We need a bedside table for our 1:12 dollhouse range: white, traditional-looking, with an open shelf and one drawer that really opens. The buyers are adult collectors who look closely and handle the furniture, so it's a display piece and not a toy. It stands with its back to the wall in a heated room. Plan on 5,000 a year. It's a premium product: detail sells it, but hand time eats the margin.

It represents a full-size table 30 inches high, so make it 63.5 mm, give or take 1. It has to fit a space 55 mm wide and 45 mm deep, handle included. Leave at least 14 mm clear above the shelf for little books. The drawer should open at least 25 mm and then lift away, with room inside for something 30 wide, 20 deep and 8 high. It should slide at 0.5 N or less, with no more than 0.5 mm of total slop sideways or up and down once finished. A fingernail should be enough to work the handle, and it should suit an old-fashioned piece. Allow for a 5 N tug on the handle, 2 N on the top, 1 N on the shelf and a 2 N sideways shove at one foot. It mustn't rock. I'd like it at 15 g or less, because people fill a house with dozens of pieces.

We're a small miniature-furniture workshop, mostly woodworkers. There's no money for dies or moulds, and nobody has time to mask parts for painting or fit drawers one by one. Use timber that we already have on the rack.

---

## What a fingernail and a dollhouse room ask for

The loads to carry are 5 N on the handle, 2 N on the top, 1 N on the shelf and 2 N sideways at one foot. The sideways shove is the hard case, because it levers on small glued joints near the top.

The height divides up from the floor: 23.5 mm below the shelf, 3 mm of shelf, 16 mm of clear space, 6 mm of apron, 11.5 mm of drawer opening and 3.5 mm of top. That makes 63.5 mm.

## Choices that set the layout

| Question | Chosen | Alternative | Why it loses |
|---|---|---|---|
| Legs | Turned, with a square block on top | Sawn and tapered | Quicker to make, but too plain for a traditional collector's piece |
| Shelf joint | Corners housed in slots in the legs | Edges glued against the shafts | A flat edge touches a round shaft along a line, so glue alone would carry the load |
| Drawer front | Laps the opening | Set inside it | Shows the play as a gap all round and cannot stop against the legs |
| Drawer support | One thin floor | Two runners | One more piece to align, and no tie between apron and back rail |
| Handle | Hanging bail on two posts | Fixed knob | Simpler, but must be pinched and looks plainer |

The top is 50 x 38 mm. The legs stand 48 x 34.5 mm over their outer faces, flush with the top at the back. At the front the top overhangs by 3.5 mm, the thickness of the drawer front, so the two finish in line.

## One leg for four corners

The leg has a 5.5 mm square block, 17.5 mm long, for the rails. Below it come three beads and a shaft that swells to 5.4 mm and narrows to 4.1 mm above a ring and foot. The shelf slot crosses the inner corner at 45 degrees. It is symmetrical about the diagonal, so one leg fits every corner.

The slot is 1.4 mm deep and leaves 4.0 mm of wood along the diagonal. The shelf rests on about 3.6 mm² in each leg. If one corner took the whole 1 N, the pressure would be 0.28 MPa.

With no help from the shelf, the 2 N shove bends the 4.2 mm neck under the block: 2 x 42.5 / 7.3 mm³ = 12 MPa. Maple takes several times that along the grain, so the grain must run up the leg.

## Keeping the frame square

The rails are butt-glued, because tenons this small would cost too much hand time. A side rail is 14 x 2.5 mm at its end. A front-to-back shove gives 2 x 53 / 82 mm³ = 1.3 MPa there if the rail works alone. I estimate that glued end grain holds about twice that, which needs a test.

Across the front, top and apron work as a pair 14.5 mm apart. The apron sees 2 x 60 / 14.5 = 8.3 N on 13.5 mm² of end, or 0.6 MPa.

## A drawer that fits after spraying

The opening is 37 x 11.5 mm and the bare box 36.4 x 10.9 mm, so there is 0.6 mm of play each way. Paint adds 0.05 mm to each of four faces and leaves 0.4 mm. Nothing needs masking.

Fit must not depend on sawn lengths. The apron and back rail are routed to length and set the opening. A routed tongue on the drawer front sets the box width. Drawer back and bottom are 0.3 mm narrower than the box, so saw scatter cannot make it bind.

With 1.5 mm walls, the inside is 33.4 wide, 28 deep and 9.4 mm high. The front laps each leg by 1.5 mm and the apron by 2 mm, which stops the drawer as it closes. Weight and friction keep it shut.

## A handle that works

The bail is 0.7 mm brass wire. It turns in 0.8 mm cross holes in two bought eye pins, 8.6 mm apart. A 0.4 mm brass backplate is trapped under the pin heads and keeps the bail off the paint.

Each pin has 4.6 mm of shank in the wood, or 11.6 mm² of bond. At 2.5 N a pin that is 0.22 MPa. The bail works harder: 2.5 N x 3.4 mm / 0.034 mm³ = 250 MPa at mid-bow. The wire must therefore be bought work-hardened, not annealed.

## Pieces, materials and processes

Maple is the only pale, even-grained timber on our rack. Spruce would splinter at this size and show its grain through paint.

| Piece | Material | Process and what it asks |
|---|---|---|
| Top | Maple | Sawn, edge routed; stock round-over radius |
| Legs (4) | Maple | Turned from square strip, parted, slotted; grooves open enough for a fine tool |
| Side rails (2) | Maple | Sawn to a stop; plain, no left or right |
| Back rail, apron | Maple | Sawn, then routed to length with groove, rebate and arch |
| Shelf | Maple | Sawn, corners routed; rounded inside corners |
| Drawer front | Maple | Sawn, routed on both faces, drilled |
| Drawer sides (2), back | Maple | Sawn to a stop; square ends |
| Drawer floor, drawer bottom | Plywood | Sawn rectangles; thin sheets that stay flat |
| Backplate | Brass C260 | Laser-cut, since there is no die; small corner radii |
| Bail | Brass C260 | Bent on a former; centreline bend radii above the wire diameter |
| Posts (2) | Brass | Bought eye pins |

Glue, paint and lacquer are also bought. Shaped wooden pieces are drum-sanded. The brass is tumbled, polished and lacquered.

## Closing the frame around the shelf

1. Glue each side rail between two legs, lying flat, and let both end frames set.
2. Glue apron and back rail to the drawer floor.
3. Lay one end frame in a squaring jig. Stand the middle part and the shelf on it, then close with the other end frame. The shelf cannot enter its slots later.
4. Glue on the top, flush at the back.
5. Glue the drawer round a square former: front, sides, back, bottom.
6. Sand and spray table and drawer separately, then clear the two pin holes.
7. Put the posts on the bail and the backplate over their shanks. Push the set home and glue the shanks from inside the drawer.
8. Slide the drawer in.

## Check against the brief

- Height: met, 63.5 mm bare and 63.6 mm painted.
- Space: met, 50 mm wide and 40.1 mm deep over the handle.
- Clear height above the shelf: met, 16 mm at the apron.
- Drawer travel: met; held level, it comes free at 31 mm, but let go it tips out at about 28 mm.
- Room in the drawer: met, 33.4 x 28 x 9.4 mm before paint.
- Slop: 0.4 mm nominal with the drawer shut, to be tested on the first batch; missed when it is open, as the front droops about 2 mm at 25 mm of travel and can swing about 2.5 mm to each side. With 6 mm of the box inside, it must droop at least 0.4 x 25 / 6 = 1.7 mm, and with a longer box in a table 4.9 mm deeper, filling the 45 mm space, 0.4 x 25 / 10.9 = 0.9 mm, so whoever set the brief must say: may the limit apply to the shut drawer alone?
- Sliding force: to be tested. The drawer weighs about 4 g, so friction should be about 0.02 N while it runs level. At 25 mm of travel it droops and wedges between apron and top, which raises this to about 0.1 N when pulled; pushed back without lifting the front, it may jam, so the push must be tested. The box is 34.5 - 2.5 - 1 = 31 mm long, to keep 6 mm inside at that travel. One of 28.5 mm, ending short of the rear legs, would keep only 3.5 mm, droop about 4 mm and take about 0.2 N. The 1 mm gap at the back rail has room for two sawn lengths, each 0.3 mm out, and 0.1 mm of paint.
- Handle: lifts past 90 degrees and drops back; how easily a fingernail catches it is to be tested. Pushed right over the top, it leans on the plate and stays up.
- Handle, top, shelf and foot loads: sized at the brief's loads (the top bends at only 2 x 42.5 / 4 / 78 mm³ = 0.3 MPa); to be tested, with the bail and butt joints first.
- Rocking: to be tested after the top is glued. If the legs' lengths differ enough to rock it, the feet must be sanded level together before spraying.
- Mass: missed. About 26 cm³ of wood at 0.7 g/cm³ is 18 g, and brass and paint bring it to 19 g. Basswood boards would give about 14 g, but we don't stock them, and a sample would have to be weighed and its softer butt joints tested. In maple, 4 g means losing 5.7 cm³, over a fifth of the wood, so whoever set the brief must choose: buy basswood in, or accept 19 g?
- No dies or masking: met by the design. No individual fitting: to be tested together with the slop.
- Cost: not costed. Hand time isn't known either: gluing, sanding and fitting the pull must be timed and priced for 5,000 a year before release.

Other trade-offs remain. The drawer has no outward stop. Its balance point is only about 9 mm behind the front, so it droops early, until its back meets the top. The top is glued across its grain over 34.5 mm, and whether it splits in a heated room is still open: samples must go through a heating season's dry air before release, and if they split, the top needs quarter-sawn maple, which moves less. The pin heads stand 2.1 mm beyond the top's edge and can catch a knock.

## A drooping drawer and 4 g too much

The model that follows still has maple boards and a drawer that droops when open. The answers still awaited on droop and weight hold up release, as do the top's heating-season test and the costing.

design.py (build123d, millimetres) builds the pieces and their assembly, and ends with product, the parts list, where each made piece names the folder of its shop programs. Its other words: bodies: what moves as one, the first standing still; joins: how the copies of a body hold; joints: a tree, each at 0 in the pose drawn; holds_by: the pair that keeps a setting, or hand, or load; stops: copies that meet at the end of a range; order: each copy with the way it comes from, and how far; show: about six seconds of the product at work; comes_out: pulls right out; carries: the load of its use; yearly: how many are made in a year; spec: the ratings, loads, sizes and flows of such a product.

FILE: design.py
"""Dollhouse nightstand, 1:12: painted wood, one drawer with a brass bail pull, and a lower shelf."""
from math import asin, cos, degrees, radians, sin, sqrt

from build123d import *


WOOD = "maple"

# Top: moulded at the front and sides; its back edge is square and flush with the legs
WIDTH, DEPTH, HEIGHT = 50, 38, 63.5
TOP_T, TOP_STEP, TOP_R, EASE_R = 3.5, 0.5, 2, 0.4
SIDE_OVERHANG, FRONT_OVERHANG = 1, 3.5

# Legs: four alike
LEG, LEG_H, BLOCK_Z = 5.5, HEIGHT - TOP_T, 42.5
SWELL_D, NECK_D, ANKLE_D, FOOT_D = 5.4, 4.2, 4.1, 3.9
RING_Z, RING_H, SWELL_Z = 4.8, 2.2, 28
GROOVE_Z = (34.5, 37.5, 40)
GROOVE_R, FOOT_R = 0.25, 0.4
POMMEL_D, POMMEL_R = 8, 0.8  # the turned round on the block's lower corners
LEG_X = WIDTH / 2 - SIDE_OVERHANG - LEG / 2
LEG_Y = (DEPTH - FRONT_OVERHANG - LEG) / 2
SPAN_X, SPAN_Y = 2 * LEG_X - LEG, 2 * LEG_Y - LEG

# Joints: the top bears on the legs' ends and the rails are butt-glued; shelf and drawer floor are housed
GLUE = 0.2  # play of a board in its slot
SAWN = 0.3  # room for the scatter of a sawn length
HOUSING = 1.3  # from a leg's axis to the floor of the shelf's slot, across its inner corner
REBATE = 1  # for the drawer floor

# Rails, apron and shelf
RAIL_T, SIDE_RAIL_Z = 2.5, 46
RAIL_Y = LEG_Y + LEG / 2 - RAIL_T  # inner faces of apron and back rail
RAIL_X = (SPAN_X + RAIL_T) / 2  # the side rails lie flush with the legs' inner faces and guide the drawer
FLOOR_Z, THIN = 48.5, 1.5  # face that the drawer slides on; stock of floor and box
ARCH_W, ARCH_SLOPE, ARCH_R = 26.5, 50, 2
ARCH_H = 3
SHELF_W, SHELF_D, SHELF_T, SHELF_Z, NOTCH_R = 44, 33.5, 3, 23.5, 1
NOTCH_X = LEG_X - (SWELL_D + SAWN) / 2
CORNER = LEG_X + LEG_Y - (HOUSING + GLUE) * sqrt(2)  # x + y along the shelf's corner, which lies in the slot

# Drawer
FRONT_W, FRONT_H, FRONT_T, FRONT_Z = 40, 13, 3.5, 46.5
FRONT_R, FRONT_UPPER_R = 2, 3
FRONT_Y = -LEG_Y - LEG / 2
PLAY = 0.6  # of the bare box in its opening; paint takes 0.2 of it
BOX_W, BOX_H, BOX_D = SPAN_X - PLAY, LEG_H - FLOOR_Z - PLAY, 31  # it ends 1 mm short of the back rail
INSIDE_W, INSIDE_H = BOX_W - 2 * THIN, BOX_H - THIN
LAP_W = BOX_W - SAWN  # bottom and back lap the sides' edges, so only the front sets the box's width
BOSS = 1.5  # depth of the rebate that takes the box

# Pull; the backplate's outline runs from its crest down its right half, about the line of the posts
PULL_Z, POST_X, PLATE_T, PLATE_R = 52.5, 4.3, 0.4, 0.2
PLATE_HALF = [(0, 3.3), (0.8, 2.4), (1.7, 3.1), (1.2, 1.6, 0.5), (2.8, 1.1, 0.5), (2.9, 3.2), (3.6, 2.3), (4.4, 3.2),
              (4.4, 1.1), (5.7, 0.8, 1.1), (5.7, -2, 1.3), (3.3, -1.8), (2.6, -3), (1, -2.4), (0, -3.3)]  # x, y, radius
PLATE_OUTLINE = [(side * x, y, *(radius or [PLATE_R]))
                 for side, half in ((1, PLATE_HALF), (-1, PLATE_HALF[-2:0:-1])) for x, y, *radius in half]
BALL_D, BALL_Z = 1.9, 0.75
POST_HOLE, SHANK_D, SHANK_L = 0.9, 0.8, 5  # the holes go through, and the shanks are glued from behind
EYE_D = 0.8  # cross hole in which the bail turns
WIRE, BAIL_HALF, BOW_R, SHOULDER_R, FLANK, BOW_ANGLE = 0.7, 5, 2.5, 0.8, 0.8, 75
BAIL_END = BAIL_HALF - (BOW_R + SHOULDER_R) * sin(radians(BOW_ANGLE)) - FLANK * cos(radians(BOW_ANGLE))
BAIL_DROP = (BOW_R + SHOULDER_R) * (1 - cos(radians(BOW_ANGLE))) + FLANK * sin(radians(BOW_ANGLE))
BAIL_BACK = round(degrees(asin((BALL_Z - WIRE / 2) / BAIL_DROP)))  # swing from plumb to the backplate
PLATE_Y = FRONT_Y - FRONT_T
BAIL_Y = PLATE_Y - PLATE_T - BALL_Z

ON_FLOOR = (Align.CENTER, Align.CENTER, Align.MIN)
TO_FRONT = (Align.CENTER, Align.MAX, Align.MIN)
TO_BACK = (Align.CENTER, Align.MIN, Align.MIN)


def make_top():
    with BuildPart() as top:
        Box(WIDTH, DEPTH, TOP_T - TOP_STEP, align=TO_FRONT)
        fillet(top.edges().group_by(Axis.Z)[-1].sort_by(Axis.Y)[:3], TOP_R)
        fillet(top.edges().group_by(Axis.Z)[0].sort_by(Axis.Y)[:3], EASE_R)
        Box(WIDTH - 2 * TOP_R, DEPTH - TOP_R, TOP_T, align=TO_FRONT)
    return top.part


def leg_profile():
    """Half section, radius along x: foot, ring, shaft, three beads and pommel."""
    swell, neck, ankle = SWELL_D / 2, NECK_D / 2, ANKLE_D / 2
    below, above = RING_Z - RING_H / 2, RING_Z + RING_H / 2
    with BuildSketch() as profile:
        with BuildLine():
            Polyline((neck, BLOCK_Z), (POMMEL_D / 2, BLOCK_Z), (POMMEL_D / 2, LEG_H), (0, LEG_H), (0, 0), (FOOT_D / 2, 0),
                     (ankle, below))
            ThreePointArc((ankle, below), (swell, RING_Z), (ankle, above))
            TangentArc((swell, SWELL_Z), (ankle, above), tangent=(0, -1))
            TangentArc((swell, SWELL_Z), (neck, GROOVE_Z[0]), tangent=(0, 1))
            for low, high in zip(GROOVE_Z, (*GROOVE_Z[1:], BLOCK_Z)):
                ThreePointArc((neck, low), (swell, (low + high) / 2), (neck, high))
        make_face()
        fillet([v for v in profile.vertices() if round(v.Y, 2) in (round(below, 2), round(above, 2), *GROOVE_Z)], GROOVE_R)
        fillet(profile.vertices().group_by(Axis.Y)[0].sort_by(Axis.X)[-1], FOOT_R)
        fillet(profile.vertices().group_by(Axis.X)[-1].sort_by(Axis.Y)[0], POMMEL_R)
    return profile.sketch


def make_leg():
    """Its inner corner points to +x, +y."""
    with BuildPart() as leg:
        with BuildSketch(Plane.XZ):
            add(leg_profile())
        revolve(axis=Axis.Z)
        Box(LEG, LEG, LEG_H, align=ON_FLOOR, mode=Mode.INTERSECT)
        with Locations(Rot(Z=-45)), Locations((0, HOUSING, SHELF_Z)):
            Box(LEG, LEG, SHELF_T + GLUE, align=TO_BACK, mode=Mode.SUBTRACT)
    return leg.part


def board(x, y, z):
    with BuildPart() as piece:
        Box(x, y, z, align=ON_FLOOR)
    return piece.part


def make_side_rail():
    return board(RAIL_T, SPAN_Y, LEG_H - SIDE_RAIL_Z)


def make_back_rail():
    with BuildPart() as back:
        Box(SPAN_X, RAIL_T, LEG_H - BLOCK_Z, align=TO_FRONT)
        with Locations((0, 0, FLOOR_Z - THIN - BLOCK_Z)):
            Box(SPAN_X, REBATE, THIN + GLUE, align=TO_FRONT, mode=Mode.SUBTRACT)
    return back.part


def apron_outline():
    with BuildSketch() as outline:
        Rectangle(SPAN_X, FLOOR_Z - BLOCK_Z, align=(Align.CENTER, Align.MIN))
        Trapezoid(ARCH_W, ARCH_H, ARCH_SLOPE, align=(Align.CENTER, Align.MIN), mode=Mode.SUBTRACT)
        fillet([v for v in outline.vertices() if abs(v.X) < SPAN_X / 2 - 1], ARCH_R)
    return outline.sketch


def make_apron():
    with BuildPart() as apron:
        with BuildSketch(Plane.XZ):
            add(apron_outline())
        extrude(amount=RAIL_T)
        with Locations((0, 0, FLOOR_Z - THIN - BLOCK_Z)):
            Box(SPAN_X, REBATE, THIN, align=TO_FRONT, mode=Mode.SUBTRACT)
    return apron.part


def make_shelf():
    with BuildPart() as shelf:
        with BuildSketch() as plan:
            Polygon((0, 0), (SHELF_W / 2, 0), (SHELF_W / 2, CORNER - SHELF_W / 2), (NOTCH_X, CORNER - NOTCH_X),
                    (NOTCH_X, SHELF_D / 2), (0, SHELF_D / 2), align=None)
            fillet(plan.vertices().sort_by_distance((NOTCH_X, CORNER - NOTCH_X, 0))[0], NOTCH_R)
            mirror(about=Plane.YZ)
            mirror(about=Plane.XZ)
        extrude(amount=SHELF_T)
    return shelf.part


def make_drawer_floor():
    return board(SPAN_X - SAWN, 2 * (RAIL_Y + REBATE) - SAWN, THIN)


def make_drawer_side():
    return board(THIN, BOX_D - THIN, INSIDE_H)


def make_drawer_back():
    return board(LAP_W, THIN, INSIDE_H)


def make_drawer_bottom():
    return board(LAP_W, BOX_D, THIN)


def make_drawer_front():
    with BuildPart() as front:
        with BuildSketch(Plane.YZ) as section:
            Rectangle(FRONT_T, FRONT_H, align=(Align.MAX, Align.MIN))
            fillet(section.vertices().group_by(Axis.X)[0].sort_by(Axis.Y)[-1], FRONT_UPPER_R)
            fillet(section.vertices().group_by(Axis.X)[0].sort_by(Axis.Y)[0], FRONT_R)
        extrude(amount=FRONT_W / 2, both=True)
        with BuildSketch() as plan:
            Rectangle(FRONT_W, FRONT_T, align=(Align.CENTER, Align.MAX))
            fillet(plan.vertices().group_by(Axis.Y)[0], FRONT_R)
        extrude(amount=FRONT_H, mode=Mode.INTERSECT)
        with Locations((0, 0, FLOOR_Z + THIN - FRONT_Z)):
            Box(INSIDE_W, BOSS, INSIDE_H, align=TO_BACK)
        with Locations(Plane.XZ.offset(FRONT_T)), Locations((-POST_X, PULL_Z - FRONT_Z), (POST_X, PULL_Z - FRONT_Z)):
            Hole(POST_HOLE / 2)
    return front.part


def backplate_outline():
    with BuildSketch() as batwing:
        Polygon(*[corner[:2] for corner in reversed(PLATE_OUTLINE)], align=None)
        for x, y, radius in PLATE_OUTLINE:
            fillet(batwing.vertices().sort_by_distance((x, y, 0))[0], radius)
    return batwing.sketch


def make_backplate():
    with BuildPart() as plate:
        extrude(backplate_outline(), amount=PLATE_T)
        with GridLocations(2 * POST_X, 0, 2, 1):
            Hole(POST_HOLE / 2)
    return plate.part


def make_post():
    """A model maker's ball-head eye pin. The head seats on z = 0, and its cross hole runs along x."""
    with BuildPart() as post:
        with Locations((0, 0, BALL_Z)):
            Sphere(BALL_D / 2, rotation=(0, 0, 90))
        split(bisect_by=Plane.XY)
        with Locations((0, 0, -SHANK_L)):
            Cylinder(SHANK_D / 2, SHANK_L, align=ON_FLOOR)
        with Locations(Plane.YZ), Locations((0, BALL_Z)):
            Hole(EYE_D / 2)
    return post.part


def make_bail():
    with BuildPart() as bail:
        with BuildLine() as path:
            end = Line((-BAIL_HALF, 0), (BAIL_END - BAIL_HALF, 0))
            shoulder = JernArc(end @ 1, end % 1, SHOULDER_R, -BOW_ANGLE)
            flank = PolarLine(shoulder @ 1, FLANK, -BOW_ANGLE)
            JernArc(flank @ 1, flank % 1, BOW_R, 2 * BOW_ANGLE)
            mirror([end, shoulder, flank], about=Plane.YZ)
        with BuildSketch(Plane.YZ.offset(-BAIL_HALF)):
            Circle(WIRE / 2)
        sweep(path=path.wire())
    return bail.part


if __name__ == "__main__":
    leg, side_rail, drawer_side, post = make_leg(), make_side_rail(), make_drawer_side(), make_post()
    box_y = FRONT_Y + BOX_D / 2
    assembly = Compound(children=[
        Pos(0, LEG_Y + LEG / 2, LEG_H) * make_top(),  # Top-1
        Pos(-LEG_X, -LEG_Y) * leg,  # Leg-1
        Pos(LEG_X, -LEG_Y) * Rot(Z=90) * leg,  # Leg-2
        Pos(LEG_X, LEG_Y) * Rot(Z=180) * leg,  # Leg-3
        Pos(-LEG_X, LEG_Y) * Rot(Z=270) * leg,  # Leg-4
        *[Pos(side * RAIL_X, 0, SIDE_RAIL_Z) * side_rail for side in (-1, 1)],  # Side rail
        Pos(0, RAIL_Y, BLOCK_Z) * Rot(Z=180) * make_back_rail(),  # Back rail-1
        Pos(0, -RAIL_Y, BLOCK_Z) * make_apron(),  # Apron-1
        Pos(0, 0, FLOOR_Z - THIN) * make_drawer_floor(),  # Drawer floor-1
        Pos(0, 0, SHELF_Z) * make_shelf(),  # Shelf-1
        Pos(0, FRONT_Y, FRONT_Z) * make_drawer_front(),  # Drawer front-1
        *[Pos(side * (BOX_W - THIN) / 2, box_y - THIN / 2, FLOOR_Z + THIN) * drawer_side for side in (-1, 1)],  # Drawer side
        Pos(0, FRONT_Y + BOX_D - THIN / 2, FLOOR_Z + THIN) * make_drawer_back(),  # Drawer back-1
        Pos(0, box_y, FLOOR_Z) * make_drawer_bottom(),  # Drawer bottom-1
        Pos(0, PLATE_Y, PULL_Z) * Rot(X=90) * make_backplate(),  # Backplate-1
        *[Pos(side * POST_X, PLATE_Y - PLATE_T, PULL_Z) * Rot(X=90) * post for side in (-1, 1)],  # Post
        Pos(0, BAIL_Y, PULL_Z) * Rot(X=90) * make_bail(),  # Bail-1
    ])

PAINT = "#f3efe4 paint"  # carcase and drawer are glued up bare, then each is sanded, primed and sprayed whole
LEFT_LEGS, RIGHT_LEGS = ["Leg-1", "Leg-4"], ["Leg-2", "Leg-3"]  # front, rear
SIDES, POSTS = ["Drawer side-1", "Drawer side-2"], ["Post-1", "Post-2"]
GLUED = {  # PVA on the wood, cyanoacrylate on the posts
    "Top-1": [*LEFT_LEGS, *RIGHT_LEGS, "Side rail-1", "Side rail-2", "Back rail-1"],
    "Side rail-1": LEFT_LEGS,
    "Side rail-2": RIGHT_LEGS,
    "Apron-1": [LEFT_LEGS[0], RIGHT_LEGS[0]],
    "Back rail-1": [LEFT_LEGS[1], RIGHT_LEGS[1]],
    "Drawer floor-1": ["Apron-1", "Back rail-1"],
    "Shelf-1": [*LEFT_LEGS, *RIGHT_LEGS],
    "Drawer front-1": [*SIDES, "Drawer bottom-1", *POSTS],
    "Drawer bottom-1": [*SIDES, "Drawer back-1"],
    "Drawer back-1": SIDES,
}

product = {
    "name": "Miniature nightstand, 1:12",
    "yearly": 5000,
    "pieces": {
        "Top": {"folder": "top", "material": WOOD, "finish": PAINT},
        "Leg": {"folder": "leg", "material": WOOD, "finish": PAINT},
        "Side rail": {"folder": "side_rail", "material": WOOD, "finish": PAINT},
        "Back rail": {"folder": "back_rail", "material": WOOD, "finish": PAINT},
        "Apron": {"folder": "apron", "material": WOOD, "finish": PAINT},
        "Shelf": {"folder": "shelf", "material": WOOD, "finish": PAINT},
        "Drawer floor": {"folder": "drawer_floor", "material": "plywood", "finish": PAINT},
        "Drawer front": {"folder": "drawer_front", "material": WOOD, "finish": PAINT},
        "Drawer side": {"folder": "drawer_side", "material": WOOD, "finish": PAINT},
        "Drawer back": {"folder": "drawer_back", "material": WOOD, "finish": PAINT},
        "Drawer bottom": {"folder": "drawer_bottom", "material": "plywood", "finish": PAINT},
        "Backplate": {"folder": "backplate", "material": "brass C260", "finish": "brass"},
        "Post": {"bought": f"ball-head eye pin (model handrail knob), ball {BALL_D}, eye {EYE_D}, shank {SHANK_D} x {SHANK_L}",
                 "material": "brass", "finish": "brass", "grams": 0.04},
        "Bail": {"folder": "bail", "material": "brass C260", "finish": "brass"},
    },
    "bodies": {
        "frame": ["Top-1"],
        "drawer": ["Drawer front-1", *SIDES, "Drawer back-1", "Drawer bottom-1", "Backplate-1", *POSTS],
        "bail": ["Bail-1"],
    },
    "joins": [[piece, other, "glue"] for piece, others in GLUED.items() for other in others],
    "joints": [
        {"name": "drawer", "type": "slide", "on": "frame", "moves": "drawer", "at": [0, FRONT_Y, FLOOR_Z],
         "axis": [0, -1, 0], "range": [0, BOX_D], "comes_out": True},
        {"name": "bail", "type": "hinge", "on": "drawer", "moves": "bail", "at": [0, BAIL_Y, PULL_Z],
         "axis": [-1, 0, 0], "range": [-BAIL_BACK, 180 + BAIL_BACK], "holds_by": "hand"},
    ],
    "stops": [
        {"joint": "drawer", "at": 0, "between": ["Drawer front-1", "Leg-1"]},
        {"joint": "drawer", "at": 0, "between": ["Drawer front-1", "Leg-2"]},
        {"joint": "bail", "at": -BAIL_BACK, "between": ["Bail-1", "Backplate-1"]},
        {"joint": "bail", "at": 180 + BAIL_BACK, "between": ["Bail-1", "Backplate-1"]},
    ],
    "order": [  # each end frame is glued flat, inner faces down, and left to set
        {"put": ["Side rail-1"]},
        {"put": [LEFT_LEGS[0]], "from": [0, -1, 0], "travel": 10},
        {"put": [LEFT_LEGS[1]], "from": [0, 1, 0], "travel": 10},
        {"group": "right end", "steps": [
            {"put": ["Side rail-2"]},
            {"put": [RIGHT_LEGS[0]], "from": [0, -1, 0], "travel": 10},
            {"put": [RIGHT_LEGS[1]], "from": [0, 1, 0], "travel": 10}]},
        {"group": "middle", "steps": [
            {"put": ["Drawer floor-1"]},
            {"put": ["Back rail-1"], "from": [0, 1, 0], "travel": 10},
            {"put": ["Apron-1"], "from": [0, -1, 0], "travel": 10}]},
        # the left end lies in a squaring jig, whose fences hold the middle and the shelf upright on it
        {"put": ["@middle"], "from": [1, 0, 0], "travel": 15},
        {"put": ["Shelf-1"], "from": [1, 0, 0], "travel": 15},
        {"put": ["@right end"], "from": [1, 0, 0], "travel": 15},
        {"put": ["Top-1"], "from": [0, 0, 1], "travel": 15},
        {"group": "drawer", "steps": [  # glued round a square former as wide as the front's boss
            {"put": ["Drawer front-1"]},
            {"put": [SIDES[0]], "from": [-1, 0, 0], "travel": 10},
            {"put": [SIDES[1]], "from": [1, 0, 0], "travel": 10},
            {"put": ["Drawer back-1"], "from": [0, 1, 0], "travel": 10},
            {"put": ["Drawer bottom-1"], "from": [0, 0, -1], "travel": 10},
            {"group": "pull", "steps": [  # the plate keeps the posts on the bail; it is fitted after spraying
                {"put": ["Bail-1"]},
                {"put": [POSTS[0]], "from": [-1, 0, 0], "travel": 5},
                {"put": [POSTS[1]], "from": [1, 0, 0], "travel": 5},
                {"put": ["Backplate-1"], "from": [0, 1, 0], "travel": 10}]},
            {"put": ["@pull"], "from": [0, -1, 0], "travel": 10}]},
        {"put": ["@drawer"], "from": [0, -1, 0], "travel": 40},
    ],
    "show": [
        {"move": {"bail": 80}, "seconds": 1},
        {"move": {"drawer": 22}, "seconds": 1.5},
        {"move": {"bail": 0}, "seconds": 1},
        {"move": {"drawer": 0}, "seconds": 2},
    ],
    "carries": [{"on": ["Top-1"], "newtons": 2}, {"on": ["Shelf-1"], "newtons": 1}],
    "spec": {"size": [WIDTH, DEPTH + PLATE_T + BALL_Z + BALL_D / 2, HEIGHT], "grams": 19,
             "loads": [{"on": "Bail-1", "newtons": 5, "way": [0, -1, 0]}]},
}
